**Small indoor teaching robot on mecanum wheels, with lidar and camera**

**Who needs it and why**
- Teaching-equipment suppliers sell it in class sets to schools and colleges.
- Students learn ROS with it: mapping a room, following an object, driving in any direction.
- The classrooms already have PCs that run ROS, and Wi-Fi.

**Targets**
- 4,000 a year; works cost at most €120.
- At most 210 long, 165 wide and 135 mm high over everything, to fit the class-set case; at most 750 g.
- 0.35 m/s in any direction on smooth floors and tables. No payload.
- 2 hours of lessons on a charge, at an average draw of 6 W.
- Laser scan all round, to 8 m, ten times a second, with no part of the robot in its way.
- Forward 720p camera, at least 80 mm above the floor, to see over low obstacles.
- At least 8 mm clear under the body, for cables on the floor.

**Rough handling**
- A hand leans on the top with 100 N, up to 35 mm to one side of the middle.
- A sideways push of 30 N, 90 mm above the floor.
- A 50 N knock on the lens.

**Must connect to**
- The schools' 12 V adapters, with a 5.5 x 2.1 mm plug.
- Micro-B USB leads, for loading students' code.
- Students' own sensors, through a 2 x 8 pin socket of 2.54 mm pitch, reachable with the body closed.

**Service**
- A teacher changes a battery or a wheel with hand tools, without opening the upper body.

**Maker**
- A plastics moulder with bench assembly.
- A mould may have two slides at most.
- The benches have no presses.

## Design

**What a classroom asks of it**

Driving is the easy part. The robot will weigh about 0.65 kg, so 1 m/s² takes 0.65 × 1 × 23 mm / 4 = 3.7 mN m at each wheel of 46 mm diameter. I allow about as much again for friction. The hand is harder. 100 N on top, 35 mm to one side and 7 mm ahead of the middle, puts 100 × 0.25 × (1 + 35/62) × (1 + 7/60) = 44 N on one wheel, against 1.6 N from the robot's own weight. That sizes the wheel bearings, the neck and the deck.

The €120 settles the computing. A Linux computer on board would take a large share of it, and the classroom already has PCs with ROS. So the robot carries two microcontroller boards: one for motion in the body, and one in the head for Wi-Fi, lidar and camera.

**Motors across, battery between**

Each wheel needs its own motor. I lay four N20 gearmotors crosswise, in line with their wheels, so no angle gear is needed. The axles are 120 mm apart, which leaves 108 mm between motors 12 mm wide. The battery lies there, low in the middle. One 18650 cell holds 3.7 V × 2.6 Ah = 9.6 Wh, and two hours at 6 W take 12 Wh, so one cell fails. Two hold 19 Wh. The bay runs on behind the pack, so that fingers reach the plug from below. The cover's underside is 9.8 mm above the floor.

0.35 m/s straight ahead needs 145 rpm. On the diagonal only two wheels drive, and they need √2 times as much, 206 rpm. A 100:1 gearbox holds 180 rpm at about 17 mN m, which would give only 0.43 / √2 = 0.30 m/s there. So the gearboxes are 75:1. The motor then runs free at 293 rpm and stalls at 69 mN m, so it still holds 230 rpm at about 15 mN m, and I limit it there. The price is a third more current for the same torque. Its rated 25 mN m is more than the wheel can use: with rollers at 45°, it slips at about 1.6 N × 0.7 × 23 mm / √2 = 18 mN m. A stronger motor would only cost more.

**Rollers that hand over without a bump**

Nine rollers lie at 45° on a pitch radius of 18.5 mm, 40° apart. The barrel of each 20.6 mm tread covers just under 40° of the wheel and its rounded ends cover the rest, so the next roller takes over with a drop of only some 0.02 mm. With eight rollers each tread would have to be about 23 mm long, and the wheel would grow wider.

Each roller is a soft TPE tread moulded over a hard nylon core, on a 1.5 mm pin of spring-hard stainless wire. At 144,000 rollers a year, both moulds have 16 cavities. A pressed pin is out, since the benches have no presses. Instead the pin's ends lie in seats that open toward the wheel's middle plane, and the two ABS hub halves shut them in. The seats then come straight out of the mould, without slides. Two pegs clock the halves, and three screws pull them against a cap.

**Keeping the hand off the gearbox**

The obvious mounting puts the wheel on the motor's 3 mm shaft. With 44 N acting 18 mm from the gearbox, that shaft would see 44 × 18 / 2.65 mm³ = 300 MPa even if it were fully round, and the gearbox's thin plates would take the reaction. So the gearbox is spared this load; of the forces on the wheel, only an outward pull still reaches it, through the shaft. An acetal saddle holds the motor against turning and has a 13.2 mm sleeve that reaches into the hub. A brass coupler, turned from 8 mm hexagon bar, runs in the sleeve on a 6.4 mm journal, and its hexagon drives the hub. The sleeve's outer end takes 44 × 17 / 12.2 = 61 N, about 11 MPa at its root.

The saddles stand on bosses joined by ribs that cross the tray, so the moment of a loaded wheel doesn't end in a flat floor.

**A head, and a way for its load to get down**

The hood is 58 mm high, so a camera in the nose can't look out from 80 mm. On a mast of its own it would stand in the view of a lidar mounted on the deck. I put both in one head with the lidar on top. The lens axis is at 93 mm and the scan plane at 113.6 mm, 6.6 mm over the head's roof. A pan-tilt neck would need servos, but this robot can turn on the spot, so the neck is one rigid moulding with the harness inside.

From the neck the load enters the deck. A bare 1.8 mm plate would see about 110 MPa between the deck's screw posts. Five cross ribs bring that to roughly 20 MPa, which ABS can take.

The upper body could be a single shell. I use three, nose, deck and tail, at the price of two more moulds, because four screws from below then free the deck with the head, and the ports and wheel wells stay where they are. The seams lean so that the deck lifts straight up. Axle openings, wheel wells and port notches all open downward, and the head splits through the lens opening, so none of them needs a slide. Of the body's openings only the vents in the deck's flanks do, one slide on each side. All these mouldings are ABS.

**Cables and the order of building**

All leads but the camera's flat cable end in keyed plugs. The neck harness has a spare loop in the nose, so deck and head can lie beside the body while it is plugged in. Motors and saddles go into the tray first, then the main board, which lies over the battery bay with its ports at the tail. Nose and tail follow, then the deck with the finished head, and last the wheels and battery. A 1.5 mm key through the hub cap turns the captive axle screw, which draws the wheel home or starts it off its hexagon. Two screws open the battery cover.

**Against the brief**

- Size: met. 185.5 mm long over the switch's slider, 145 wide over the wheels, 121 high, for 210, 165 and 135.
- Mass: met on paper. I specify 600 g, while my tally of the pieces comes nearer 650 g. Both are under 750, and the first unit goes on the scales.
- Speed: met straight ahead, at 0.55 m/s. Sideways the wheels turn as fast, but roller friction is unknown: to be tested. On the diagonal, where only two wheels drive, 230 rpm gives 0.55 / √2 = 0.39 m/s, which leaves a tenth for slipping rollers and is to be tested too.
- Two hours at 6 W: met, with 19 Wh for 12.
- Scan, camera and lens height: met, with a bought 8 m, 10 Hz lidar and a 720p module, its lens at 93 mm for 80.
- Clearance: met under the body, at 9.8 mm for 8. The hubs' lugs pass only about 1 mm over the floor, so this is no robot for deep carpet.
- 100 N on top: to be tested. Saddle, deck and roller pins have margin; the doubt is the bought lidar, on whose drum the hand may lie. Its maker must first state what drum and bearing carry; if that is under 100 N, another lidar is needed. If all 44 N bore on the middle of a pin's 21.5 mm span, it would see about 710 MPa; spread evenly by the hard core, half that. Soft 304 yields at about 215 MPa and could bend, so the pins are cut from spring-hard 304 wire, which bears over 1,000 MPa. A hand on the head's front corner, outside the brief, would put some 60 N on one wheel.
- 30 N sideways: to be tested. It makes 30 × 40 mm = 1.2 N m at the neck's foot, about 21 N on each of two screws. Standing free, the robot slides at about 6.4 N × 0.7 / √2 = 3.2 N, and if its wheels catch on something, it tips at about 6.4 N × 62 / 90 = 4.4 N; whether it must stay upright then is still to be asked of the buyer.
- 50 N on the lens: to be tested. The camera's board stands in two slotted ribs, and the part behind each slot would see about 35 MPa alone, close to what ABS bears, and the slot's sharp corner adds to that. The ribs must be made thicker there before the test.
- Adapter, USB and sensor socket: met, with a 5.5 x 2.1 mm jack, two Micro-B sockets and a 2 x 8 pin socket of 2.54 mm pitch. The pin socket lies under a slot in the tail's roof.
- Battery and wheel service: met.
- Two slides and no presses: met.
- €120: not costed. The classroom's PCs, brushed motors, the fixed neck and moulds mostly without slides serve it. Bought parts, moulds and bench hours for 4,000 a year must be priced before release.

Two more limits remain. The drive has no seals, so dust can reach rollers and sleeves. There is no separate stop button; the main switch cuts the motors.

design.py (build123d, millimetres) builds the pieces and their assembly, and ends with product, the parts list, where each made piece names the folder of its shop programs. Its other words: bodies: what moves as one, the first standing still; joins: how the copies of a body hold; joints: a tree, each at 0 in the pose drawn; stops: copies that meet at the end of a range; couples: gears, screws, belts and cables; rolls: how it runs on the floor; cables: drawn only; order: each copy with the way it comes from, and how far; show: about six seconds of the product at work; along: threaded on before the wire is fixed; yearly: how many are made in a year; spec: the ratings, loads, sizes and flows of such a product; drives: what moves each axis. Part 1 of 3:

FILE: design.py
import math
from functools import cache

from build123d import *

# Mecanum teaching robot with a lidar head. +x is its left side, the nose points to -y.

# ---- Mouldings and screws
WALL = 1.8
RIB = 1.2
DRAFT, CORE_DRAFT = 1, 0.75  # degrees: on faces that show, and on bosses and ribs
SHUT_OFF = 3  # degrees: seams and notches along which the mould's halves shut on each other
GATE_POCKET, VESTIGE = 6, 0.6  # a pocket in the mating piece clears what is left of a gate
SEAM = 0.3
PLAY = 0.2  # between mouldings that go into each other
LEAD_IN = 0.3
EDGE_R = 0.8
INSIDE_R, ROOT_R = WALL / 2, WALL / 4  # inside corners between walls, and at the roots of ribs and bosses
SCREW_D, SCREW_L, SCREW_KEY, SCREW_PILOT, SCREW_CLEAR, BOSS_D = 2.6, 8, 2, 2, 2.9, 5.4
SMALL_D, SMALL_L, SMALL_PILOT, SMALL_CLEAR, SMALL_BOSS_D = 2.2, 6.5, 1.7, 2.4, 4.4
TOWER_D, TOWER_BORE, CUP_DEPTH = 8.4, 5.6, 1  # hollow post that hides a screw's head and takes a boss in its cup
MOAT_D, MOAT_WALL = 7.8, 1.4  # the roof is thinned round a boss's root, so that no sink shows on the gloss

# ---- Axes
WHEEL_R = 23
WHEEL_X, AXLE_Y = 62, 60
LIDAR_Y = -7
# Name, side, end, hand of the rollers, and how far the wheel is turned. From above, the top rollers form an X.
WHEELS = [("front left", 1, -1, 1, 20), ("front right", -1, -1, -1, 20), ("rear left", 1, 1, -1, 6), ("rear right", -1, 1, 1, -6)]

# ---- Body. A row is y, half width at the shoulder, height of the shoulder, half width of the top, height of the top.
FLOOR_Z = 16.2
RIM_Z = 26.3  # crease over the lower chamfer, where the tray meets nose and tail
DECK_Z = 51
NOSE_Y, TAIL_Y = -92.7, 92.3
HOOD_ROWS = [(-96, 48.1, 49.2, 39.8, 56), (-50.3, 49.4, 46.8, 45.2, 58)]
DECK_ROWS = [(-46, 49.6, 46.8, 45, 54.2), (-32, 49.9, 45.6, 43.8, 52.5), (-16, 50.4, 44.6, 42.8, 51.4), (4, 51.1, 44.1, 42, DECK_Z), (28, 51.6, 44, 41.6, DECK_Z), (50, 51.7, 44, 41.6, DECK_Z)]
TAIL_ROWS = [(28, 51.7, 44, 41.6, DECK_Z), (96, 51.7, 44, 41.6, DECK_Z)]
SHOULDER = (49.7, 42, 55.2)  # raised over the rear wheels, on the tail's sides
NOSE_FACE_X, NOSE_FACE_Z, NOSE_CORNER_Y, HOOD_FRONT_Y = 40.3, 51.5, -86, -83.6
HOOD_BACK_SLOPE = 30  # degrees
TAIL_FACE_X, TAIL_FACE_Z, TAIL_CORNER_Y, TAIL_RIM_Y = 44, 50, 86, 82.5
FRONT_SEAM, FRONT_SEAM_LEAN = (-42.5, 53.5), 30  # y and z of its top; degrees
REAR_SEAM = [(23.4, 47.7), (32.9, 33.2), (80, 33.2)]  # on the deck
RAMP = [(41.6, 40, DECK_Z), (51.7, 40.5, 44), (51.6, 46.5, SHOULDER[0])]  # corners of the facet that leads up to a rear shoulder
RECESS_X, RECESS_Y = 40.4, 80.5
WELL_R, WELL_X, WELL_WALL = 24.6, 49.8, 1.3
WELL_FLAP, WELL_LAP = 14, 0.5  # the well's back is a flap of the tail between two wings of the tray, which lap behind the arch
NECK_SEAT_X, NECK_SEAT_Y, NECK_SEAT_Z = 22.5, (-22, 13.2), 50.5
VENT_Y, VENT_Z, VENT_W, VENT_H = (-17, -1.5, 14), 32.3, 2.2, 10  # in both flanks
DECK_SLOT_X, DECK_SLOT_W, DECK_SLOTS = 39.5, 4.4, [(-3.5, 9.5), (11.3, 14.5)]  # left of the neck: outer end, width, then y and length of each
DECK_RIB_X, DECK_RIB_Y, DECK_RIB_Z = 19.5, (-22, -17, -7.6, 6.6, 19), 41.4  # a grid that carries the neck's foot to the flanks
DECK_ROOF, NOSE_RIB, GLOSS_RIB_DRAFT = 2.2, 0.95, 0.5  # a rib's root is 0.6 of the wall that shows over it
HEADER_AT, HEADER_SLOT = (10.6, 76.6), (22, 5.6)

TRAY_FLOOR = [(41.6, -87), (47.4, -80.5), (49.5, -27.1), (47.9, -27.1), (49.4, 32.8), (49.4, 81.5), (44.8, 86.6)]
TRAY_RIM = [(NOSE_FACE_X, NOSE_Y), (48.8, NOSE_CORNER_Y), (50.3, -26.9), (48.2, -26.9), (49.7, 32.8), (49.7, 87.7), (TAIL_FACE_X, TAIL_Y)]
TRAY_WALL = 2.2
WING_X = TRAY_RIM[-2][0] - TRAY_WALL / 2
SILL_Y, SILL_X = (32.1, 35.5), 52  # strip between the rear seam and the wheel well
NOSE_SCREWS = [(34, -79, 46, 55), (24, -48.5, 46, 55)]  # x, y, where boss and tower meet, and how high the pilot hole is cored
DECK_SCREWS = [(43, -17, 36, 48.6), (43, 24, 36, 47.4)]
TAIL_SCREWS = [(44.4, 41, 38, 47), (35, 78, 40, 49.2)]
LOCATOR_X, LOCATOR_L, LOCATOR_RISE = 32, 3.5, 2.5
NOSE_CHAMFER = 30  # degrees, under nose and tail
LONG_RIB_X, LONG_RIB_L, FLOOR_RIB_H = 33, 78, 2.5
ROOT_RUN_OUT = 0.02  # the rounds at the roots run out this far under the floor's face
AXLE_RIB_X = 47.6  # two ribs cross the tray at each axle, under the saddles' feet
AXLE_NOTCH_R, AXLE_NOTCH_FLARE = 5.1, 7  # degrees
PILOT_L = 8
TONGUE_X, TONGUE_Z = 29, 36.2  # the tray's tongue under the ports: half width, and its top, which clears the USB sockets' flares
PORT_PLAY = 0.5
NOSE_GATE, TAIL_GATE = (49.2, -70.2), (38, TAIL_Y)  # under the shells' rims: behind a front wheel, and at the rear

# ---- Battery: two 18650 cells in a sleeve
PACK_W, PACK_L, PACK_H = 37, 69, 19
PACK_Z, PACK_VALLEY = 13.4, 1.5
BAY_W, BAY_L = PACK_W + 1, PACK_L + 1.4
BAY_ROOF = 1.6
BAY_END_Y = 49  # behind the pack the bay runs on at full width: 14.6 for a finger on each side of the plug
PACK_STOP_L, PACK_STOP_H = 28, 3
BATTERY_SOCKET_Y = 42
COVER_Z, COVER_T, COVER_FLANGE = 9.8, 1.6, 3.4
COVER_SCREW_X, COVER_SCREW_Y, COVER_PEG_D = 7, (-41, 54.5), 2
PAD_W, PAD_L, PAD_R, PAD_T, PAD_AT = 8, 18, 2, 3, (9, 20)
COVER_BOSS_Z = 22.5

# ---- N20 gearmotor with encoder, z along its shaft from the gearbox face
MOTOR_X = 44
MOTOR_W, MOTOR_H, GEARBOX_L, MOTOR_L = 12, 10, 9, 24
GEARBOX_PLATES = [(-0.9, 0), (-5.4, -4.8), (-GEARBOX_L, -8.2)]
SHAFT_D, SHAFT_L, SHAFT_FLAT, SHAFT_FIT = 3, 9, 1, 0.02
ROTOR_SHAFT_D = 1
ENCODER_Z, ENCODER_T, ENCODER_TOP = -25.4, 1, 10.2
MAGNET_D, MAGNET_T, MAGNET_Z = 9, 2.2, -28.4
GEAR_RATIO = 75

# ---- Motor saddle: x outward from the gearbox face, z up from the axle
SADDLE_L, SADDLE_WALL, SADDLE_SKIRT, SADDLE_DRAFT = 14, 1.6, 4.4, 0.5
SADDLE_FIT, SADDLE_HEADROOM, MOTOR_RELIEF = 0.1, 0.3, 0.5  # beside, over and under the motor, which hangs on its shaft
FOOT_T, FOOT_Y, SADDLE_SCREW_Y, SADDLE_SCREW_X, SADDLE_PEG_X = 1.8, 13, 10.2, -1.2, -11.8
SADDLE_PEG_D, SADDLE_PEG_L = 1.8, 2
SLEEVE_D, SLEEVE_BORE, SLEEVE_CORE_D, SLEEVE_L, KEY_HOLE_D = 9.6, 6.5, 6, 13.2, 2.2
JOURNAL_PLAY, END_PLAY = 0.1, 0.1

# ---- Coupler: brass hexagon bar, z outward from its inner end
COUPLER_AF, COUPLER_START = 8, 1  # it starts this far from the gearbox face
COUPLER_L = WHEEL_X - MOTOR_X - COUPLER_START
JOURNAL_D, JOURNAL_L = SLEEVE_BORE - JOURNAL_PLAY, SLEEVE_L + END_PLAY - COUPLER_START
COUPLER_BORE_L, COUPLER_CHAMFER, SHOULDER_D = 8.8, 0.3, 7.8
SET_SCREW_D, SET_SCREW_L, SET_SCREW_Z = 2, 2, 5.5  # it lies under the journal's surface when it bears on the shaft's flat
AXLE_SCREW_D, AXLE_SCREW_L = 2, 6

# ---- Wheel, z outward from its middle plane
ROLLERS, ROLLER_ANGLE = 9, 45
ROLLER_PITCH_R, ROLLER_L, ROLLER_END_R = 18.5, 21, 3.2
ROLLER_R = WHEEL_R - ROLLER_PITCH_R
CORE_D, CORE_END_D, CORE_PROUD, ROLLER_PLAY = 4, 3.6, 0.2, 0.25
PIN_D, PIN_SLIP, PIN_GRIP, PIN_CHAMFER, PIN_END_PLAY = 1.5, 0.1, 1.6, 0.2, 0.3
SEAT_CORNER, SEAT_FLARE, SEAT_FLARE_H = 0.6, 0.25, 0.7  # a pin's seat, and the lead-in at its mouth
LUG_FACE, LUG_T = ROLLER_L / 2 + ROLLER_PLAY, 2.7
PIN_L = 2 * (LUG_FACE + PIN_GRIP) - PIN_END_PLAY
HUB_Z, FLANGE_Z, HUB_R, FLANGE_R, BORE_R = 10.5, 6.6, 13.4, 18, 12.3
DISH_R, DISH_DEPTH = 14.4, 0.9  # the cone round the cap
PRY_NOTCH, PRY_ANGLE = (1.2, 2.6, 2.6), 135  # radial, tangential, deep; degrees
LUG_OUTLINE = [(14, 3.4), (21.3, 5.9), (19, 11.4), (10, 11.4)]  # radial, tangential; the tips clear the floor by 1
LUG_TIP_R = 2.6
SCALLOP_START, SCALLOP_SLOPE = 11, 28
RELIEF = [(13.9, FLANGE_Z), (16.4, 9.9)]  # radial, axial: room for the roller's end
OUTER_WEB, INNER_WEB, HEX_BOSS_D, HEX_BOSS_L = 1.6, 2.2, 11.6, 4.4
HUB_SCREWS, HUB_SCREW_R, HUB_SCREW_L, CAP_SPIGOT, CAP_LIFT = 3, 8.3, 8, 0.4, 0.15  # the cap stands on its bosses, just clear of its ledge
HUB_PEG_D, HUB_PEG_L, HUB_PEG_R, HUB_PEG_ANGLE, HUB_PEG_PLAY = 2.4, 1.5, 9.4, 60, 0.1  # two pegs centre and clock the halves, one way only
HUB_GATE, HUB_GATE_POCKET = (-HUB_SCREW_R, 0), 3  # the outer half's gate, and its pocket in the inner half
CAP_Z, CAP_T, CAP_SEAT_R, CAP_RING_R, CAP_RING_H, CAP_HOLE_D = 7.6, 1.6, 11.5, 11.2, 0.6, 2

# ---- Neck. A row is z, half width, front y, rear y.
NECK_ROWS = [(NECK_SEAT_Z, 16, -16.6, 6.5), (57.4, 19, -19.8, 10.7), (63.8, 19.2, -20.2, 10.9), (79, 21.5, -41, 19.5)]
NECK_CORNER, NECK_LAND_Y = 1.2, 16.6  # the land, under the head, takes the gate
WINDOW_ROWS = [(NECK_SEAT_Z, 7.6), (57.4, 7.8), (63.8, 9.4), (81, 9.7)]  # z, half width
WINDOW_BACK_Y, WINDOW_FLARE, WINDOW_WALL = -3, 18, 1.5
NECK_SCREWS = [(13, -11.5), (13, 2.5)]
NECK_SPIGOT = 0.8
DUCT_Y, DUCT, DECK_DUCT = 1.8, (16, 5), (16, 7)  # way of the harness and its plug

# ---- Head
HEAD_Z0, HEAD_SPLIT_Z, HEAD_Z1 = 75.2, 93.2, 107
FACE_X, FACE_Y, FACE_R = 15, -58.8, 2
CHIN_Y, CHIN_Z = -15, 79.2
UPPER_BAND_R, LOWER_BAND_R, BAND_STEP = 38.5, 36.4, 1.4
BAND_LAND = 0.6  # the step under the upper band ends in a land, not in a knife edge
HEAD_EDGE_R = 1.4
HIP_Y, HIP = 12.5, (37.7, 17.3, 52.8)  # half widths at the hip and at the tail, y of the tail
HIP_INNER = (31, 14.5, 50.7)  # the same, where the chamfers end
HIP_TOP_Z, HIP_BOTTOM_Z = 99.5, 82.5
LIP_Y, LIP_T, LIP_H = (-27, 9), 1.1, 1.6
HEAD_SCREWS = [(17.6, -42), (17.5, 36)]
HEAD_RIB_X, HEAD_RIB_Y, HEAD_RIB_Z = 17, (-15.5, 6.5), 82  # a grid that carries the head's floor to the neck
TIE_AT, TIE_L = (28.9, 20), 18  # ribs that carry the band's wall straight on to the hips
DRUM_GAP = 1

# ---- Lidar, z from the underside of its platform
LIDAR_Z, PLATFORM_T, PLATFORM_R, PLATFORM_TAIL_R, EAR_T = 95, 4.6, 30.5, 13.3, 1.8
LIDAR_SCREWS = [(22.6, -33.4), (20.5, 23)]
DRUM_R, DRUM_Z0, DRUM_TOP = 30, 5.2, 121
LIDAR_BEARING = (20, 32, 7)  # 6804
LIDAR_MOTOR_Y, LIDAR_MOTOR_D, LIDAR_MOTOR_L = 42.5, 24.4, 12
BELT_Z, BELT_D, DRUM_GROOVE_R, PULLEY_GROOVE_R, PULLEY_R = 7.2, 1.4, 28.5, 5, 6.5
SCAN_Z = 18.6
LASER_ANGLE, RECEIVER_ANGLE = 104, 149
DRUM_SCREW_R, DRUM_SCREW_HEAD, DRUM_SCREW_WELL = 16, 3.2, 3.9
LIDAR_SOCKET_AT = (-24.5, 2)

# ---- Camera, z along its axis from the head's face; M12 x 0.5 lens mount
LENS_D, LENS_TIP, LENS_HEAD_L, LENS_THREAD_D, LENS_THREAD_L, GLASS_D = 13.4, 15.6, 5.6, 12, 12, 10.2
GLASS_T, GLASS_RIM = 0.6, 0.4
HOLDER_TIP, HOLDER_BASE, HOLDER_BASE_Z = 6.4, 16, -5
SENSOR_W, SENSOR_H, SENSOR_T, SENSOR_Z = 22, 20, 1.2, -9
FLAT_SOCKET, FLAT_SOCKET_Y = (15, 4.5, 1.6), -6  # for a flat cable of 24 ways
GUIDE_W, GUIDE_L, GUIDE_BACK, GUIDE_GRIP, GUIDE_TOP, GUIDE_PLAY = 3, 6.4, 1, 1.4, 93, 0.3

# ---- Boards and connectors
BOARD_X, BOARD_Y, BOARD_Z, BOARD_T, BOARD_R = 29, (-32, 90), 35.4, 1.6, 2
BOARD_SCREWS = [(25.4, -27), (25.4, 80)]
BOARD_REST = (25.4, 30)
HEAD_BOARD = [(11.5, -42), (11.5, -34), (16, -29), (27, -26), (27, 19.2)]
HEAD_BOARD_Z, HEAD_BOARD_T = 83, 1.2
HEAD_BOARD_WINDOW = ((0, 3), (16, 10))
HEAD_BOARD_SCREWS = [(23, 13), (-22.5, -21.5)]
HEAD_BOARD_RESTS = [(-23, 13), (8, -37)]
ZH_PITCH, ZH_ENDS, ZH_DEPTH, ZH_HEIGHT = 1.5, 4.5, 6, 3.7  # JST ZH
XH_PITCH, XH_ENDS, XH_DEPTH, XH_HEIGHT = 2.5, 4.9, 7, 5.75  # JST XH
SOCKET_WALL, PLUG_PROUD, PLUG_GRIP = 0.6, 2.4, 0.06
MOTOR_SOCKET_Y = (-10, 14)  # front motors, rear motors
NECK_SOCKET_AT = (-11, -27)
HEAD_SOCKET_Y, LIDAR_SOCKET_X = 11.5, -15
JACK_X, JACK_Y, JACK = -15, 91.9, (9, 14, 11)  # 5.5 x 2.1
JACK_AXIS_Z, JACK_SLOT = 6.5, (3, 1)
JACK_LEGS = [(0, -13.7, 0), (0, -7.7, 0), (-4.7, -10.7, 90)]  # from its mouth: x, y, angle
USB_X, USB_Y, USB = (-1.5, 9.8), 91.4, (7.6, 5.6, 2.8)  # Micro-B: one for the motion controller, one for the Wi-Fi controller
USB_FLARE = (8.1, 0.6, 3.4)
BOOT_X, LAMP_X, PEEP = -25, -8, (1.4, 1.6)  # a pin reaches the boot button, and the charge lamp shows, each through a notch
SWITCH_X, SWITCH, SLIDER, SWITCH_TRAVEL = 21.5, (12.7, 6.6, 6.4), (3, 2.8, 3), 2.2
SWITCH_PITCH, SWITCH_HOLE_D = 4.7, 1.5
HEADER, HEADER_PITCH = (20.8, 5, 11), 2.54  # 2 x 8
BOARD_TOP = BOARD_Z + BOARD_T
HEAD_BOARD_TOP = HEAD_BOARD_Z + HEAD_BOARD_T

UP = (Align.CENTER, Align.CENTER, Align.MIN)
DOWN = (Align.CENTER, Align.CENTER, Align.MAX)


# ======== Helpers
def tan(degrees):
    return math.tan(math.radians(degrees))


def both_sides(places):
    return [(side * x, y) for x, y, *_ in places for side in (1, -1)]


def whole(half):
    """A symmetric outline from its half."""
    return [*half, *[(-x, y) for x, y in half[::-1]]]


def level(z):
    return Plane.XY.offset(z)


def facet(point, normal, inset=0):
    """Plane of a flat face, its normal pointing out of the body, moved in by inset."""
    return Plane(point, z_dir=normal).offset(-inset)


def facet_through(a, b, c, inset=0):
    normal = (Vector(b) - Vector(a)).cross(Vector(c) - Vector(a))
    return facet(a, normal if normal.dot(Vector(a) - Vector(0, 0, RIM_Z)) > 0 else -normal, inset)


def post(d, root_z, tip_z, draft=CORE_DRAFT):
    """A round boss or cored hole on the z axis: d at its tip, wider toward its root."""
    with BuildPart() as solid:
        with BuildSketch(Plane.XZ):
            half = [(0, root_z), (d / 2 + abs(tip_z - root_z) * tan(draft), root_z), (d / 2, tip_z), (0, tip_z)]
            Polygon(*(half if tip_z > root_z else half[::-1]), align=None)
        revolve(axis=Axis.Z)
    return solid.part


def rib(x, y, root_z, tip_z, draft=CORE_DRAFT):
    """A rib or pocket on the z axis: x by y at its tip, wider toward its root."""
    grow = 2 * abs(tip_z - root_z) * tan(draft)
    with BuildPart() as solid:
        with BuildSketch(level(root_z)):
            Rectangle(x + grow, y + grow)
        extrude(amount=tip_z - root_z, taper=draft)
    return solid.part


def pilot(d, mouth_z, floor_z):
    """Cored hole for a thread-forming screw, with its lead-in."""
    way, mouth = math.copysign(1, floor_z - mouth_z), d / 2 + d * tan(CORE_DRAFT)
    with BuildPart() as solid:
        with BuildSketch(Plane.XZ):
            half = [(0, mouth_z), (mouth + LEAD_IN, mouth_z), (mouth, mouth_z + way * LEAD_IN), (mouth - abs(floor_z - mouth_z) * tan(CORE_DRAFT), floor_z), (0, floor_z)]
            Polygon(*(half if way > 0 else half[::-1]), align=None)
        revolve(axis=Axis.Z)
    return solid.part


def turned(*profile):
    """A solid of revolution about z through points (radius, z)."""
    with BuildPart() as solid:
        with BuildSketch(Plane.XZ):
            Polygon(*profile, align=None)
        revolve(axis=Axis.Z)
    return solid.part


def peg(d, length):
    """A locating peg that hangs from z = 0, with its lead-in."""
    return turned((0, -length), (d / 2 - LEAD_IN, -length), (d / 2, LEAD_IN - length), (d / 2, 0), (0, 0))


def tower_cup(seat_z):
    """What is cored out of a tower from above: the cup for the boss and the screw's hole."""
    r = BOSS_D / 2 + PLAY / 2
    return turned((0, seat_z - WALL), (SCREW_CLEAR / 2, seat_z - WALL), (SCREW_CLEAR / 2, seat_z), (r, seat_z), (r + LEAD_IN, seat_z + CUP_DEPTH), (0, seat_z + CUP_DEPTH))


# ======== Skin of the body
def body_section(row, inset):
    y, side, shoulder, top_x, top_z = row
    with BuildSketch(Plane.XZ.offset(-y)) as section:
        Polygon(*whole([(side + shoulder * tan(DRAFT), 0), (side, shoulder), (top_x, top_z)]), align=None)
        if inset:
            offset(amount=-inset, kind=Kind.INTERSECTION)
    return section.sketch


def row_at(rows, y):
    a, b = rows
    return tuple(u + (v - u) * (y - a[0]) / (b[0] - a[0]) for u, v in zip(a, b))


def end_facets(rows, end_y, face_x, face_z, corner_y, top_y, inset):
    """The face, its top chamfer, the corner faces and the corner triangles that close the nose or the tail."""
    way = math.copysign(1, end_y)
    _, side, shoulder, _, _ = row_at(rows, corner_y)
    _, _, _, top_x, top_z = row_at(rows, top_y)
    face_y = end_y - way * (face_z - RIM_Z) * tan(DRAFT)
    planes = [facet((0, end_y, RIM_Z), (0, way, tan(DRAFT)), inset), facet_through((0, face_y, face_z), (1, face_y, face_z), (0, top_y, top_z), inset)]
    for s in (1, -1):
        face, top, corner = (s * face_x, face_y, face_z), (s * top_x, top_y, top_z), (s * side, corner_y, shoulder)
        planes += [facet_through(face, corner, (s * face_x, end_y, RIM_Z), inset), facet_through(face, top, corner, inset)]
    return planes


def front_seam():
    return facet((0, *FRONT_SEAM), (0, 1, tan(FRONT_SEAM_LEAN)))


def ahead_of_deck():
    """All that lies ahead of the deck: its seam leans beside the nose and runs steeply down beside the tray."""
    y, z = FRONT_SEAM[0] + SEAM / math.cos(math.radians(FRONT_SEAM_LEAN)), FRONT_SEAM[1]
    rim_y, top_y = (y + (z - height) * tan(FRONT_SEAM_LEAN) for height in (RIM_Z, HEAD_Z0))
    with BuildPart() as zone:
        with BuildSketch(Plane.YZ):
            Polygon((NOSE_Y, 0), (rim_y + RIM_Z * tan(SHUT_OFF), 0), (rim_y, RIM_Z), (top_y, HEAD_Z0), (NOSE_Y, HEAD_Z0), align=None)
        extrude(amount=REAR_SEAM[-1][0], both=True)
    return zone.part


def behind_rear_seam(gap):
    """All that lies behind the rear seam; the seam leans back."""
    with BuildPart() as zone:
        with BuildSketch():
            Polygon(*whole([*REAR_SEAM, (REAR_SEAM[-1][0], TAIL_Y + 10)]), align=None)
            offset(amount=DECK_Z * tan(SHUT_OFF) - gap, kind=Kind.INTERSECTION)
        extrude(amount=HEAD_Z0, taper=SHUT_OFF)
    return zone.part


@cache
def nose_skin(inset=0):
    peak_y, _, _, _, peak_z = HOOD_ROWS[-1]
    with BuildPart() as skin:
        loft([body_section(row, inset) for row in (HOOD_ROWS[0], row_at(HOOD_ROWS, DECK_ROWS[2][0]))], ruled=True)
        for plane in end_facets(HOOD_ROWS, NOSE_Y, NOSE_FACE_X, NOSE_FACE_Z, NOSE_CORNER_Y, HOOD_FRONT_Y, inset):
            split(bisect_by=plane, keep=Keep.BOTTOM)
        split(bisect_by=facet((0, peak_y, peak_z), (0, tan(HOOD_BACK_SLOPE), 1), inset), keep=Keep.BOTTOM)
        fillet([e for e in skin.edges() if e.center().Z > inset + 1 and e.center().Y < DECK_ROWS[2][0] - 1], INSIDE_R if inset else EDGE_R)
    return skin.part


@cache
def deck_skin(inset=0):
    with BuildPart() as skin:
        loft([body_section(row, inset) for row in DECK_ROWS])
        fillet([e for e in skin.edges() if e.center().Z > inset + 1 and e.bounding_box().size.Y > 1], INSIDE_R if inset else 2 * EDGE_R)
    return skin.part


def ramp(side, inset):
    a, b, c = (Vector(side * x, y, z) for x, y, z in RAMP)
    return facet(a, (b - a).cross(c - a) * side, inset)


def tail_recess():
    with BuildPart() as recess:
        with Locations((0, RECESS_Y / 2)):
            add(rib(2 * RECESS_X, RECESS_Y, HEAD_Z0, DECK_Z, 3 * DRAFT))
        fillet([e for e in recess.edges() if e.center().Z < HEAD_Z0 - 1], INSIDE_R)
    return recess.part


def recess_lining(rear_chamfer, inset):
    """The recess with its walls, as the inside meets them: under the raised rim runs a groove with a round top."""
    top, edge = (Vector(x, 0, z) for x, z in (SHOULDER[1:], (TAIL_SHOULDER_ROWS[0][1], SHOULDER[0])))
    sides = [(facet((s * RECESS_X, 0, DECK_Z), (-s, 0, tan(3 * DRAFT)), inset), facet((s * top.X, 0, top.Z), (s * (top.Z - edge.Z), 0, edge.X - top.X), inset)) for s in (1, -1)]
    with BuildPart() as lining:
        with Locations((0, 0, DECK_Z - inset)):
            Box(2 * WHEEL_X, 2 * TAIL_Y, 10, align=UP)
        for wall, slope in [*sides, (facet((0, RECESS_Y, DECK_Z), (0, -1, tan(3 * DRAFT)), inset), rear_chamfer)]:
            with BuildPart(mode=Mode.SUBTRACT) as groove:
                Box(3 * TAIL_Y, 3 * TAIL_Y, HEAD_Z0, align=UP)
                split(bisect_by=wall, keep=Keep.BOTTOM)
                split(bisect_by=slope, keep=Keep.BOTTOM)
                fillet(groove.edges().group_by(Axis.Z)[-1], INSIDE_R)
        fillet([e for e in lining.edges().group_by(Axis.Z)[0] if abs(e.center().X) < SHOULDER[1] + 1 and -TAIL_Y + 1 < e.center().Y < TAIL_CORNER_Y], inset)
    return lining.part


TAIL_SHOULDER_ROWS = [(y, side - (SHOULDER[0] - shoulder) * tan(DRAFT), *SHOULDER) for y, side, shoulder, _, _ in TAIL_ROWS]


@cache
def tail_skin(inset=0):
    raised = TAIL_SHOULDER_ROWS
    ends = end_facets(raised, TAIL_Y, TAIL_FACE_X, TAIL_FACE_Z, TAIL_CORNER_Y, TAIL_RIM_Y, inset)
    with BuildPart() as front:  # carries the deck's section on to the shoulders
        extrude(body_section(TAIL_ROWS[0], inset), amount=AXLE_Y - TAIL_ROWS[0][0], dir=(0, 1, 0))
        fillet([e for e in front.edges().filter_by(Axis.Y) if e.center().Z > inset + 1], INSIDE_R if inset else 2 * EDGE_R)
    with BuildPart() as skin:
        extrude(body_section(raised[0], inset), amount=raised[1][0] - raised[0][0], dir=(0, 1, 0))
        for plane in [ramp(1, inset), ramp(-1, inset), *ends]:
            split(bisect_by=plane, keep=Keep.BOTTOM)
        fillet([e for e in skin.edges() if e.center().Z > inset + 1 and e.center().Y > TAIL_ROWS[0][0] + 1], INSIDE_R if inset else EDGE_R)
        add(front.part)
        add(recess_lining(ends[1], inset) if inset else tail_recess(), mode=Mode.SUBTRACT)
    return skin.part


def shell_bosses(screws):
    """The bosses that hang from a shell's roof into the cups of the tray's towers."""
    with BuildPart() as bosses:
        for x, y, seat_z, _ in screws:
            with Locations((x, y), (-x, y)):
                add(post(BOSS_D, HEAD_Z0 - 10, seat_z))
    return bosses.part


def moats(thin_skin, places, roof_z):
    """What is cored out of a roof round the roots of its bosses."""
    with BuildPart() as rings:
        with Locations(*both_sides(places)):
            add(post(MOAT_D, roof_z - 15, roof_z))
        add(thin_skin, mode=Mode.INTERSECT)
    return rings.part


def shell_pilots(screws):
    with BuildPart() as holes:
        for x, y, seat_z, top in screws:
            with Locations((x, y), (-x, y)):
                add(pilot(SCREW_PILOT, seat_z, top))
    return holes.part


def axle_notches(y):
    with BuildPart() as notches:
        with BuildSketch(Plane.YZ):
            with Locations((y, WHEEL_R)):
                Circle(AXLE_NOTCH_R + PLAY)
        extrude(amount=WHEEL_X, both=True)
    return notches.part


# ======== Body shells
@cache
def nose_outside():
    with BuildPart() as outside:
        add(nose_skin())
        split(bisect_by=level(RIM_Z))
        split(bisect_by=front_seam(), keep=Keep.BOTTOM)
    return outside.part


@cache
def make_nose_shell():
    x, y, seat_z, _ = NOSE_SCREWS[0]
    with BuildPart() as room:
        add(nose_skin(WALL))
        add(moats(nose_skin(MOAT_WALL), NOSE_SCREWS, HOOD_ROWS[-1][-1]))
        add(shell_bosses(NOSE_SCREWS), mode=Mode.SUBTRACT)
        with Locations((x + 10, y), (-x - 10, y)):  # ribs that tie the front bosses to the sides
            add(rib(20, NOSE_RIB, HEAD_Z0 - 10, seat_z + 2 * CUP_DEPTH, GLOSS_RIB_DRAFT), mode=Mode.SUBTRACT)
    with BuildPart() as shell:
        add(nose_outside())
        add(room.part, mode=Mode.SUBTRACT)
        add(shell_pilots(NOSE_SCREWS), mode=Mode.SUBTRACT)
        add(axle_notches(-AXLE_Y), mode=Mode.SUBTRACT)
    return shell.part


@cache
def deck_outside():
    """The deck before its seams are cut, with the shallow seat of the neck."""
    front, rear = NECK_SEAT_Y
    with BuildPart() as outside:
        add(deck_skin())
        split(bisect_by=level(FLOOR_Z))
        with Locations((0, (front + rear) / 2)):
            add(rib(2 * NECK_SEAT_X, rear - front, DECK_Z + 5, NECK_SEAT_Z, 3 * DRAFT), mode=Mode.SUBTRACT)
        with Locations(*both_sides(NECK_SCREWS)):
            add(post(BOSS_D + PLAY, DECK_Z, NECK_SEAT_Z - NECK_SPIGOT, 5 * DRAFT), mode=Mode.SUBTRACT)
    return outside.part


def vents(side):
    with BuildPart() as slots:
        with BuildSketch(Plane.YZ.offset(side * (DECK_SCREWS[0][0] + 5))):
            with Locations(*[(y, VENT_Z) for y in VENT_Y]):
                RectangleRounded(VENT_W, VENT_H, 0.4)
        extrude(amount=side * WHEEL_X)
    return slots.part


NECK_FOOT_SCREW_Z = NECK_SEAT_Z - NECK_SPIGOT - WALL


@cache
def make_deck_shell():
    front, rear = NECK_SEAT_Y
    with BuildPart() as room:
        add(Pos(0, 0, WALL - DECK_ROOF) * deck_skin(WALL))
        add(moats(deck_skin(MOAT_WALL), DECK_SCREWS, DECK_Z))
        add(shell_bosses(DECK_SCREWS), mode=Mode.SUBTRACT)
        with Locations((0, (front + rear) / 2)):  # the wall follows the seat of the neck
            add(rib(2 * (NECK_SEAT_X + WALL), rear - front + 2 * WALL, DECK_Z + 5, NECK_SEAT_Z - WALL, 20), mode=Mode.SUBTRACT)
        with Locations(*both_sides(NECK_SCREWS)):
            add(post(TOWER_D, DECK_Z, NECK_FOOT_SCREW_Z, 10), mode=Mode.SUBTRACT)
        with Locations(*[(0, y) for y in DECK_RIB_Y]):
            add(rib(2 * WHEEL_X, RIB, DECK_Z + WALL, DECK_RIB_Z, GLOSS_RIB_DRAFT), mode=Mode.SUBTRACT)
        with Locations(*both_sides([(DECK_RIB_X, (DECK_RIB_Y[0] + DECK_RIB_Y[-1]) / 2)])):
            add(rib(RIB, DECK_RIB_Y[-1] - DECK_RIB_Y[0], DECK_Z, DECK_RIB_Z, GLOSS_RIB_DRAFT), mode=Mode.SUBTRACT)
    with BuildPart() as shell:
        add(deck_outside())
        add(room.part, mode=Mode.SUBTRACT)
        add(ahead_of_deck(), mode=Mode.SUBTRACT)
        add(behind_rear_seam(-SEAM / 2), mode=Mode.SUBTRACT)
        add(shell_pilots(DECK_SCREWS), mode=Mode.SUBTRACT)
        with Locations(*[(x, y, NECK_FOOT_SCREW_Z) for x, y in both_sides(NECK_SCREWS)]):
            Cylinder(SCREW_CLEAR / 2, 2 * WALL, align=UP, mode=Mode.SUBTRACT)
        with Locations((0, DUCT_Y)):
            add(rib(*DECK_DUCT, NECK_FOOT_SCREW_Z, DECK_Z, 3 * DRAFT), mode=Mode.SUBTRACT)
        add([vents(1), vents(-1)], mode=Mode.SUBTRACT)
        with BuildSketch(level(DECK_Z - DECK_ROOF - 0.5)):
            for y, length in DECK_SLOTS:
                with Locations((DECK_SLOT_X - length / 2, y)):
                    RectangleRounded(length, DECK_SLOT_W, EDGE_R)
        extrude(amount=2 * WALL, taper=DRAFT, mode=Mode.SUBTRACT)
    return shell.part


@cache
def tail_outside():
    with BuildPart() as outside:
        add(tail_skin())
        split(bisect_by=level(RIM_Z))
        add(behind_rear_seam(SEAM / 2), mode=Mode.INTERSECT)
    return outside.part


def wheel_well(side):
    """The round recess behind a rear wheel; it opens downward, so the core forms it."""
    with BuildPart() as well:
        with BuildSketch(Plane.YZ):
            with Locations((AXLE_Y, WHEEL_R)):
                Circle(WELL_R)
        extrude(amount=side * WHEEL_X)
        split(bisect_by=facet((side * WELL_X, 0, RIM_Z), (side, 0, -tan(CORE_DRAFT))))
    return well.part


def port_notches():
    """For the tray's tongue and for the ports over it. The lamp's notch is a step in the jack's"""
    ports = [(JACK_X, JACK[0], JACK[2]), *[(x, USB_FLARE[0], (USB[2] + USB_FLARE[2]) / 2) for x in USB_X], (SWITCH_X, SLIDER[0] + SWITCH_TRAVEL + 3, SWITCH[2] - 1)]
    peeps = [(BOOT_X, PEEP[0]), ((JACK_X + LAMP_X) / 2, LAMP_X - JACK_X + PEEP[0])]
    others = [(0, 2 * (TONGUE_X + PLAY), TONGUE_Z + PLAY), *[(x, width, BOARD_TOP + PEEP[1]) for x, width in peeps]]
    with BuildPart() as notches:
        for x, width, top in others + [(x, width + 2 * PORT_PLAY, BOARD_TOP + height + PORT_PLAY) for x, width, height in ports]:
            with Locations((x, TAIL_Y)):
                add(rib(width, 8, RIM_Z - 1, top, SHUT_OFF))
    return notches.part


@cache
def make_tail_shell():
    with BuildPart() as room:
        add(tail_skin(WALL))
        add(moats(tail_skin(MOAT_WALL), TAIL_SCREWS[:1], SHOULDER[-1]))
        with Locations(*both_sides(TAIL_SCREWS[1:])):  # the moats under the recess's flat floor
            add(post(MOAT_D, RIM_Z, DECK_Z - MOAT_WALL))
        with Locations((0, AXLE_Y, WHEEL_R)):  # the arches
            Cylinder(WELL_R, 2 * WHEEL_X, rotation=(0, 90, 0))
        with Locations(*both_sides([(WELL_X - WELL_WALL + WALL, AXLE_Y)])):  # flaps that close the tray's slots over the axle
            add(rib(2 * WALL, WELL_FLAP, HEAD_Z0 - 10, RIM_Z), mode=Mode.SUBTRACT)
        add(shell_bosses(TAIL_SCREWS), mode=Mode.SUBTRACT)
    with BuildPart() as shell:
        add(tail_outside())
        add(room.part, mode=Mode.SUBTRACT)
        add(shell_pilots(TAIL_SCREWS), mode=Mode.SUBTRACT)
        add([wheel_well(1), wheel_well(-1)], mode=Mode.SUBTRACT)
        add(axle_notches(AXLE_Y), mode=Mode.SUBTRACT)
        with Locations(HEADER_AT):
            add(rib(*HEADER_SLOT, DECK_Z - WALL - 1, DECK_Z + 0.5), mode=Mode.SUBTRACT)
        add(port_notches(), mode=Mode.SUBTRACT)
    return shell.part


# ======== Chassis
def tray_outline(z, inset=0):
    share = (z - FLOOR_Z) / (RIM_Z - FLOOR_Z)
    half = [(a[0] + (b[0] - a[0]) * share, a[1] + (b[1] - a[1]) * share) for a, b in zip(TRAY_FLOOR, TRAY_RIM)]
    with BuildSketch(level(z)) as outline:
        Polygon(*whole(half), align=None)
        if inset:
            offset(amount=-inset, kind=Kind.INTERSECTION)
    return outline.sketch


BODY_SCREWS = NOSE_SCREWS + DECK_SCREWS + TAIL_SCREWS
SADDLE_PLACES = [Location((side * MOTOR_X, end * AXLE_Y, WHEEL_R), (0, 0, 90 - side * 90)) for _, side, end, *_ in WHEELS]
AXLE_RIB_Y = [end * AXLE_Y + way * SADDLE_SCREW_Y for end in (-1, 1) for way in (1, -1)]
SADDLE_SCREWS, SADDLE_PEGS = (both_sides([(MOTOR_X + x, y) for y in AXLE_RIB_Y]) for x in (SADDLE_SCREW_X, SADDLE_PEG_X))
COVER_SCREWS, COVER_PEGS = ([(side * COVER_SCREW_X, y) for side, y in zip(sides, COVER_SCREW_Y)] for sides in ((1, -1), (-1, 1)))
BAY_AT, BAY_FULL_L = (0, (BAY_END_Y - BAY_L / 2) / 2), BAY_END_Y + BAY_L / 2
BAY_TOP = PACK_Z + PACK_H + BAY_ROOF


@cache
def tray_outside():
    with BuildPart() as outside:
        loft([tray_outline(FLOOR_Z), tray_outline(RIM_Z)], ruled=True)
        with Locations(*both_sides([(SILL_X - 2, sum(SILL_Y) / 2)])):
            add(rib(3.8, SILL_Y[1] - SILL_Y[0] - PLAY, RIM_Z, FLOOR_Z + 1.5))
    return outside.part


@cache
def tray_hollows():
    """All that is cored out of the tray from below: the battery bay with the window of its socket, the towers' bores, the holes for the cover."""
    with BuildPart() as hollows:
        with Locations(BAY_AT):
            add(rib(BAY_W, BAY_FULL_L, FLOOR_Z, PACK_Z + PACK_H))
        fillet([e for e in hollows.edges() if e.center().Z > FLOOR_Z + 1], INSIDE_R)
        with Locations((0, (BAY_L + RIB) / 2)):
            add(rib(PACK_STOP_L, RIB, BAY_TOP, PACK_Z + PACK_H - PACK_STOP_H), mode=Mode.SUBTRACT)
        with Locations((0, BATTERY_SOCKET_Y)):
            add(rib(XH3[0] + 2 * PORT_PLAY, XH_HEIGHT + 2 * PORT_PLAY, PACK_Z + PACK_H, BAY_TOP, 10 * DRAFT))
        for x, y, seat_z, _ in BODY_SCREWS:
            with Locations((x, y), (-x, y)):
                add(post(TOWER_BORE, FLOOR_Z, seat_z - WALL))
        with Locations(*both_sides(BOARD_SCREWS)):
            add(post(SCREW_CLEAR, FLOOR_Z, BOARD_Z - PILOT_L - RIB))
        with Locations(*COVER_SCREWS):
            add(pilot(SMALL_PILOT, FLOOR_Z, COVER_BOSS_Z))
        with Locations(*COVER_PEGS):
            add(pilot(COVER_PEG_D + PLAY, FLOOR_Z, FLOOR_Z + WALL))
    return hollows.part


@cache
def tray_floor():
    """All that stands on the tray's floor, rounded at the roots, on a slab that lies within the floor."""
    floor, root = FLOOR_Z + WALL, FLOOR_Z + WALL / 2
    with BuildPart() as axle_ribs:
        with Locations(*[(0, y) for y in AXLE_RIB_Y]):
            add(rib(2 * AXLE_RIB_X, RIB, root, RIM_Z))
        with Locations(*both_sides([(MOTOR_X, 0)])):
            add(rib(2 * (SADDLE_L + 1), 2 * TAIL_Y, RIM_Z, WHEEL_R), mode=Mode.SUBTRACT)
    with BuildPart() as bay:
        with Locations(BAY_AT):
            add(rib(BAY_W + 2 * BAY_ROOF, BAY_FULL_L + 2 * BAY_ROOF, root, BAY_TOP))
        fillet([e for e in bay.edges() if e.center().Z > floor], INSIDE_R + BAY_ROOF)
    with BuildPart() as slab:
        with Locations((0, 0, floor - ROOT_RUN_OUT)):
            Box(2 * WHEEL_X, 2 * TAIL_Y, WALL, align=DOWN)
        # Seats of the motor saddles: two bosses for the screws and two for the pegs, on ribs that carry the wheels' moments across
        add(axle_ribs.part)
        with Locations(*SADDLE_SCREWS, *SADDLE_PEGS):
            add(post(SMALL_BOSS_D, root, WHEEL_R))
        # Battery bay, screw towers, the posts of the main board, and floor ribs
        add(bay.part)
        for x, y, seat_z, _ in BODY_SCREWS:
            with Locations((x, y), (-x, y)):
                add(post(TOWER_D, root, seat_z + CUP_DEPTH))
        with Locations(*both_sides(BOARD_SCREWS)):
            add(post(BOSS_D, root, BOARD_Z))
        with Locations(*both_sides([BOARD_REST])):
            add(post(SCREW_D, root, BOARD_Z))
        with Locations(*COVER_SCREWS):
            add(post(SMALL_BOSS_D, root, COVER_BOSS_Z))
        with Locations((LONG_RIB_X, 0), (-LONG_RIB_X, 0)):
            add(rib(RIB, LONG_RIB_L, root, floor + FLOOR_RIB_H))
        top = slab.faces().filter_by(Axis.Z).group_by(Axis.Z)[1][0]
        fillet([edge for wire in top.inner_wires() for edge in wire.edges()], ROOT_R)
        extrude(tray_outline(root, PLAY), amount=HEAD_Z0, dir=(0, 0, 1), mode=Mode.INTERSECT)
    return slab.part


def axle_slots(side):
    """For the saddles' sleeves."""
    with BuildPart() as slots:
        with BuildSketch(Plane.YZ.offset(side * MOTOR_X)):
            with Locations((AXLE_Y, WHEEL_R), (-AXLE_Y, WHEEL_R)):
                Circle(AXLE_NOTCH_R)
                Trapezoid(2 * AXLE_NOTCH_R * (1 + tan(AXLE_NOTCH_FLARE)), AXLE_NOTCH_R, 90 - AXLE_NOTCH_FLARE, align=(Align.CENTER, Align.MAX), rotation=180)
        extrude(amount=side * 10)
    return slots.part


@cache
def make_chassis_tray():
    floor = FLOOR_Z + WALL
    root = FLOOR_Z + WALL / 2
    with BuildPart() as room:
        loft([tray_outline(floor, TRAY_WALL), tray_outline(RIM_Z, TRAY_WALL)], ruled=True)
        fillet(room.edges().group_by(Axis.Z)[0], INSIDE_R)
    with BuildPart() as wings:  # the backs of the rear wheel wells
        wing_r = WELL_R + WELL_LAP
        with Locations(*both_sides([(WING_X, AXLE_Y)])):
            add(rib(WELL_WALL, 2 * wing_r, RIM_Z, WHEEL_R + wing_r))
            add(rib(2 * WALL, WELL_FLAP + 2 * PORT_PLAY, WHEEL_R + wing_r, RIM_Z), mode=Mode.SUBTRACT)
        with Locations((0, AXLE_Y, WHEEL_R)):
            Cylinder(wing_r, 2 * WHEEL_X, rotation=(0, 90, 0), mode=Mode.INTERSECT)
    with BuildPart() as tongue:  # its ends lean like the notch that it fills
        with Locations((0, TAIL_Y - WALL / 2 - 0.15)):
            add(rib(2 * (TONGUE_X + WALL), WALL - 0.1, RIM_Z, TONGUE_Z))
            add(rib(2 * TONGUE_X, 2 * WALL, RIM_Z, TONGUE_Z, SHUT_OFF), mode=Mode.INTERSECT)
    with BuildPart() as tray:
        add(tray_outside())
        add(room.part, mode=Mode.SUBTRACT)
        add([tray_floor(), wings.part, tongue.part])
        relief_l = 2 * MOTOR_RELIEF - MAGNET_Z + MAGNET_T  # the floor lies back under each motor
        with Locations(*both_sides([(MOTOR_X + MOTOR_RELIEF - relief_l / 2, end * AXLE_Y) for end in (1, -1)])):
            add(rib(relief_l, MOTOR_W + 2 * PLAY, floor, floor - MOTOR_RELIEF, 20), mode=Mode.SUBTRACT)
        for x, y, seat_z, _ in BODY_SCREWS:
            with Locations((x, y), (-x, y)):
                add(tower_cup(seat_z), mode=Mode.SUBTRACT)
        with Locations(*both_sides(BOARD_SCREWS)):
            add(pilot(SCREW_PILOT, BOARD_Z, BOARD_Z - PILOT_L), mode=Mode.SUBTRACT)
        for end_y, way in ((NOSE_Y, 1), (TAIL_Y, -1)):  # the ribs that locate nose and tail
            with BuildPart() as locators:
                with Locations(*both_sides([(LOCATOR_X, end_y + way * (WALL + PLAY + LOCATOR_L / 2))])):
                    add(rib(RIB, LOCATOR_L, root, RIM_Z + LOCATOR_RISE))
                split(bisect_by=facet((0, end_y + way * WALL / 2, RIM_Z), (0, way, tan(NOSE_CHAMFER))))
        add(tray_hollows(), mode=Mode.SUBTRACT)
        with Locations(*SADDLE_SCREWS):
            add(pilot(SMALL_PILOT, WHEEL_R, floor - LEAD_IN), mode=Mode.SUBTRACT)
        with Locations(*SADDLE_PEGS):
            add(pilot(SADDLE_PEG_D + SADDLE_FIT, WHEEL_R, floor), mode=Mode.SUBTRACT)
        add([axle_slots(1), axle_slots(-1)], mode=Mode.SUBTRACT)
        with Locations(NOSE_GATE, TAIL_GATE):
            add(rib(GATE_POCKET, GATE_POCKET, RIM_Z, RIM_Z - VESTIGE, 20), mode=Mode.SUBTRACT)
    return tray.part


@cache
def make_battery_cover():
    flange_z = FLOOR_Z - COVER_T
    with BuildPart() as cover:
        with BuildSketch(level(FLOOR_Z)):
            with Locations((0, sum(COVER_SCREW_Y) / 2)):
                RectangleRounded(BAY_W + 2 * COVER_FLANGE, COVER_SCREW_Y[1] - COVER_SCREW_Y[0] + 2 * COVER_FLANGE, COVER_FLANGE)
        extrude(amount=-COVER_T, taper=3 * DRAFT)
        add(rib(BAY_W + 2 * COVER_T - 0.6, BAY_L + 2 * COVER_T - 0.6, flange_z, COVER_Z, 3 * DRAFT))
        chamfer(cover.edges().group_by(Axis.Z)[0], 1)
        add(rib(BAY_W - 0.4, BAY_L - 0.4, FLOOR_Z, COVER_Z + COVER_T, 3 * DRAFT), mode=Mode.SUBTRACT)
        with Locations(*COVER_PEGS):
            add(post(COVER_PEG_D - PLAY, FLOOR_Z, FLOOR_Z + WALL - PLAY, 3 * DRAFT))
        with Locations(*[(x, y, flange_z) for x, y in COVER_SCREWS]):
            Cylinder(SMALL_CLEAR / 2, COVER_T, align=UP, mode=Mode.SUBTRACT)
    return cover.part


@cache
def make_foam_pad():
    """Self-adhesive. Four lie under the battery pack and one over the camera's board; each is squeezed by a third."""
    with BuildPart() as pad:
        with BuildSketch():
            RectangleRounded(PAD_W, PAD_L, PAD_R)
        extrude(amount=PAD_T)
    return pad.part


SADDLE_H = MOTOR_H / 2 + SADDLE_HEADROOM
ALONG_X = Rot(0, 90, 0)


def saddle_channel():
    """The room of the motor in its saddle: open below and behind."""
    with BuildPart() as channel:
        with Locations((-SADDLE_L, 0)):
            add(rib(2 * SADDLE_L, MOTOR_W + SADDLE_FIT, -SLEEVE_D, SADDLE_H, SADDLE_DRAFT))
    return channel.part


def sleeve_core():
    """The sleeve's bore as it is moulded, before it is reamed, with the lead-in at its mouth."""
    r, mouth = SLEEVE_CORE_D / 2, SLEEVE_BORE / 2 + LEAD_IN
    wide = r + SLEEVE_L * tan(SADDLE_DRAFT)
    return ALONG_X * turned((0, 0), (r, 0), (wide, SLEEVE_L - (mouth - wide)), (mouth, SLEEVE_L), (0, SLEEVE_L))

@cache
def motor_saddle(reamed=True):
    length, width = SADDLE_L + SADDLE_WALL, MOTOR_W + SADDLE_FIT + 2 * SADDLE_WALL
    with BuildPart() as saddle:
        with BuildSketch():
            with Locations((SADDLE_WALL - length / 2, 0)):
                Rectangle(length, width + 2 * SADDLE_FIT)
        extrude(amount=SADDLE_H + SADDLE_WALL, taper=SADDLE_DRAFT)
        fillet(saddle.edges().group_by(Axis.Z)[-1].filter_by(Axis.X), 1.2)
        with BuildSketch():
            with Locations((SADDLE_WALL - length / 2, 0)):
                RectangleRounded(length, 2 * FOOT_Y, 2)
        extrude(amount=FOOT_T, taper=SADDLE_DRAFT)
        with BuildSketch():
            with Locations((SADDLE_WALL - length / 2, 0)):
                Rectangle(length, width + 2 * SADDLE_FIT)
        extrude(amount=-SADDLE_SKIRT, taper=SADDLE_DRAFT)
        with BuildSketch(Plane.YZ):
            Circle(SLEEVE_D / 2)
        extrude(amount=SLEEVE_L)
        add([saddle_channel(), sleeve_core()], mode=Mode.SUBTRACT)
        with Locations(*[(SADDLE_PEG_X, way * SADDLE_SCREW_Y) for way in (1, -1)]):
            add(peg(SADDLE_PEG_D, SADDLE_PEG_L))
        with Locations(*[(SADDLE_SCREW_X, way * SADDLE_SCREW_Y) for way in (1, -1)]):
            Cylinder(SMALL_CLEAR / 2, FOOT_T, align=UP, mode=Mode.SUBTRACT)
        with Locations((COUPLER_START + SET_SCREW_Z, 0)):  # for the set screw's key, and for grease
            add(post(KEY_HOLE_D, SLEEVE_D, 0), mode=Mode.SUBTRACT)
        if reamed:
            with BuildSketch(Plane.YZ):
                Circle(SLEEVE_BORE / 2)
            extrude(amount=SLEEVE_L, mode=Mode.SUBTRACT)
    return saddle.part


def make_motor_saddle():
    """Its sleeve reaches into the hub and is the wheel's bearing. Its channel covers the gears and takes only the torque of the 12 x 10 gearbox.

    A hand of 100 N on the head puts 44 N on one wheel: 61 N (3 MPa) on the sleeve's outer end, 11 MPa in its root, 60 N on each screw.
    """
    return motor_saddle()


# ======== Neck
def neck_section(row, inset=0):
    z, half, front, rear = row
    with BuildSketch(level(z + inset / 2)) as section:
        with Locations((0, (front + rear) / 2)):
            Rectangle(2 * (half - inset), rear - front - 2 * inset)
        chamfer(section.vertices(), NECK_CORNER)
    return section.sketch


def window_section(z, half, back_y, corner_r=0):
    knee_y, tip_y = NECK_ROWS[2][2], NECK_ROWS[3][2] - 4
    with BuildSketch(level(z)) as section:
        Polygon(*whole([(half + (knee_y - tip_y) * tan(WINDOW_FLARE), tip_y), (half, knee_y), (half, back_y)]), align=None)
        if corner_r:
            fillet(section.vertices().group_by(Axis.Y)[-1], corner_r)
    return section.sketch


def over_neck():
    """All that lies over the head's underside, on which the neck ends."""
    with BuildPart() as zone:
        with BuildSketch(Plane.YZ):
            Polygon((2 * FACE_Y - CHIN_Y, 2 * CHIN_Z - HEAD_Z0), (CHIN_Y, HEAD_Z0), (TAIL_Y, HEAD_Z0), (TAIL_Y, DRUM_TOP), (2 * FACE_Y - CHIN_Y, DRUM_TOP), align=None)
        extrude(amount=TAIL_Y, both=True)
    return zone.part


@cache
def neck_outside():
    with BuildPart() as outside:
        loft([neck_section(row) for row in NECK_ROWS], ruled=True)
        add(over_neck(), mode=Mode.SUBTRACT)
        split(bisect_by=facet((0, NECK_LAND_Y, HEAD_Z0), (0, 1, -tan(DRAFT))), keep=Keep.BOTTOM)
        with Locations(*both_sides(NECK_SCREWS)):
            add(post(BOSS_D - PLAY, NECK_SEAT_Z, NECK_SEAT_Z - NECK_SPIGOT, 5 * DRAFT))
            add(pilot(SCREW_PILOT, NECK_SEAT_Z - NECK_SPIGOT, NECK_ROWS[2][0] - WALL), mode=Mode.SUBTRACT)
    return outside.part


@cache
def make_neck():
    (low_z, _), (sill_z, _), _, (top_z, top_half) = WINDOW_ROWS
    lean = lambda z: (top_z - z) * tan(CORE_DRAFT)
    with BuildPart() as window:
        loft([window_section(z, half, WINDOW_BACK_Y - lean(z), INSIDE_R) for z, half in WINDOW_ROWS], ruled=True)
    with BuildPart() as cheeks:
        loft([window_section(z, top_half + WINDOW_WALL + lean(z), WINDOW_BACK_Y + WINDOW_WALL + lean(z)) for z in (low_z, top_z)], ruled=True)
        add(window.part, mode=Mode.SUBTRACT)
    with BuildPart() as room:
        loft([neck_section(row, WALL) for row in NECK_ROWS], ruled=True)
        split(bisect_by=level(NECK_SEAT_Z + WALL))
        add(cheeks.part, mode=Mode.SUBTRACT)
        with Locations(*both_sides(NECK_SCREWS)):
            add(post(BOSS_D, NECK_SEAT_Z, top_z), mode=Mode.SUBTRACT)
        with Locations(*both_sides([(top_half + WINDOW_WALL, WINDOW_BACK_Y + WINDOW_WALL + 1)])):  # webs from the window's corners to the rear bosses
            add(rib(RIB, 4, NECK_SEAT_Z, top_z), mode=Mode.SUBTRACT)
        fillet([e for e in room.edges().group_by(Axis.Z)[0] if abs(e.center().X) < top_half and e.center().Y < WINDOW_BACK_Y], ROOT_R)
    with BuildPart() as neck:
        add(neck_outside())
        add(room.part, mode=Mode.SUBTRACT)
        add(window.part.split(level(sill_z)), mode=Mode.SUBTRACT)
        with Locations(*both_sides(NECK_SCREWS)):
            add(post(BOSS_D - PLAY, HEAD_Z0, HEAD_Z0 + NECK_SPIGOT, 5 * DRAFT))
            add(pilot(SCREW_PILOT, HEAD_Z0 + NECK_SPIGOT, NECK_ROWS[2][0]), mode=Mode.SUBTRACT)
        with Locations((0, DUCT_Y)):
            add(rib(*DUCT, NECK_SEAT_Z + WALL + 0.1, NECK_SEAT_Z, 10 * DRAFT), mode=Mode.SUBTRACT)
    return neck.part


# ======== Head
def band_outline(z, radius, inset=0):
    """The head ahead of its hips: a flat face, straight cheeks and a round band about the lidar."""
    centre = Vector(0, LIDAR_Y)
    arm = Vector(FACE_X, FACE_Y) - centre
    touch = centre + arm.normalized().rotate(Axis.Z, math.degrees(math.acos(radius / arm.length))) * radius
    with BuildSketch(level(z)) as outline:
        with BuildLine():
            Polyline((-touch.X, touch.Y), (-FACE_X, FACE_Y), (FACE_X, FACE_Y), (touch.X, touch.Y))
            ThreePointArc((touch.X, touch.Y), (0, LIDAR_Y + radius), (-touch.X, touch.Y))
        make_face()
        if inset:
            offset(amount=-inset, kind=Kind.INTERSECTION)
        fillet(outline.vertices().group_by(Axis.Y)[0], FACE_R)
    return outline.sketch


def hip_outline(z, sizes, inset=0):
    hip_x, tail_x, tail_y = sizes
    with BuildSketch(level(z)) as outline:
        Polygon(*whole([(hip_x, HIP_Y), (tail_x, tail_y)]), align=None)
        if inset:
            offset(amount=-inset, kind=Kind.INTERSECTION)
    return outline.sketch


def hips(knee_z, end_z, inset):
    """The head's tail from the split to its top or bottom, with the chamfers."""
    way = math.copysign(1, end_z - HEAD_SPLIT_Z)
    lean = lambda z: abs(z - HEAD_SPLIT_Z) * tan(DRAFT)
    with BuildPart() as tail:
        loft([hip_outline(HEAD_SPLIT_Z, HIP, inset), hip_outline(knee_z - way * inset / 2, HIP, inset + lean(knee_z)),
              hip_outline(end_z - way * inset, HIP_INNER, inset / 2 + lean(end_z))], ruled=True)
        if inset:
            split(bisect_by=facet((0, HIP_Y, HEAD_SPLIT_Z), (0, -1, way * tan(2 * DRAFT)), inset), keep=Keep.BOTTOM)
        fillet([e for e in tail.edges() if abs(e.center().Z - HEAD_SPLIT_Z) > 0.1], INSIDE_R if inset else EDGE_R)
    return tail.part


@cache
def upper_head_skin(inset=0):
    with BuildPart() as skin:
        extrude(band_outline(HEAD_SPLIT_Z, UPPER_BAND_R, inset), amount=HEAD_Z1 - HEAD_SPLIT_Z - inset, taper=DRAFT)
        fillet(skin.edges().group_by(Axis.Z)[-1], INSIDE_R if inset else HEAD_EDGE_R)
        add(hips(HIP_TOP_Z, HEAD_Z1, inset))
    return skin.part


@cache
def lower_head_skin(inset=0):
    step_z = HEAD_SPLIT_Z - (0 if inset else BAND_STEP)
    with BuildPart() as skin:
        extrude(band_outline(step_z, LOWER_BAND_R, inset), amount=HEAD_Z0 + inset - step_z, taper=DRAFT)
        split(bisect_by=facet((0, CHIN_Y, HEAD_Z0), (0, (CHIN_Z - HEAD_Z0) / (FACE_Y - CHIN_Y), -1), inset), keep=Keep.BOTTOM)
        fillet([e for e in skin.edges() if e.bounding_box().max.Z < CHIN_Z + inset + 1 and abs(e.center().Y - CHIN_Y) > 0.5], INSIDE_R if inset else HEAD_EDGE_R)
        if not inset:
            loft([band_outline(z, radius) for z, radius in ((step_z, LOWER_BAND_R), (HEAD_SPLIT_Z - BAND_LAND, UPPER_BAND_R), (HEAD_SPLIT_Z, UPPER_BAND_R))], ruled=True)
        add(hips(HIP_BOTTOM_Z, HEAD_Z0, inset))
    return skin.part


def lens_opening():
    with BuildPart() as opening:
        with BuildSketch(Plane.XZ.offset(-FACE_Y - 2 * WALL)):
            with Locations((0, HEAD_SPLIT_Z)):
                Circle((LENS_D + PLAY) / 2)
        extrude(amount=3 * WALL)
    return opening.part


SENSOR_Y = FACE_Y - SENSOR_Z + SENSOR_T / 2
NECK_TOP_SCREW_Z = HEAD_Z0 + NECK_SPIGOT + WALL


@cache
def lower_head_outside():
    with BuildPart() as outside:
        add(lower_head_skin())
        with Locations(*both_sides(NECK_SCREWS)):
            add(post(BOSS_D + PLAY, HEAD_Z0 - 1, HEAD_Z0 + NECK_SPIGOT, 5 * DRAFT), mode=Mode.SUBTRACT)
        with Locations(*both_sides(HEAD_SCREWS)):
            add(post(TOWER_BORE, HEAD_Z0 - 1, HEAD_SPLIT_Z - CUP_DEPTH - WALL), mode=Mode.SUBTRACT)
    return outside.part
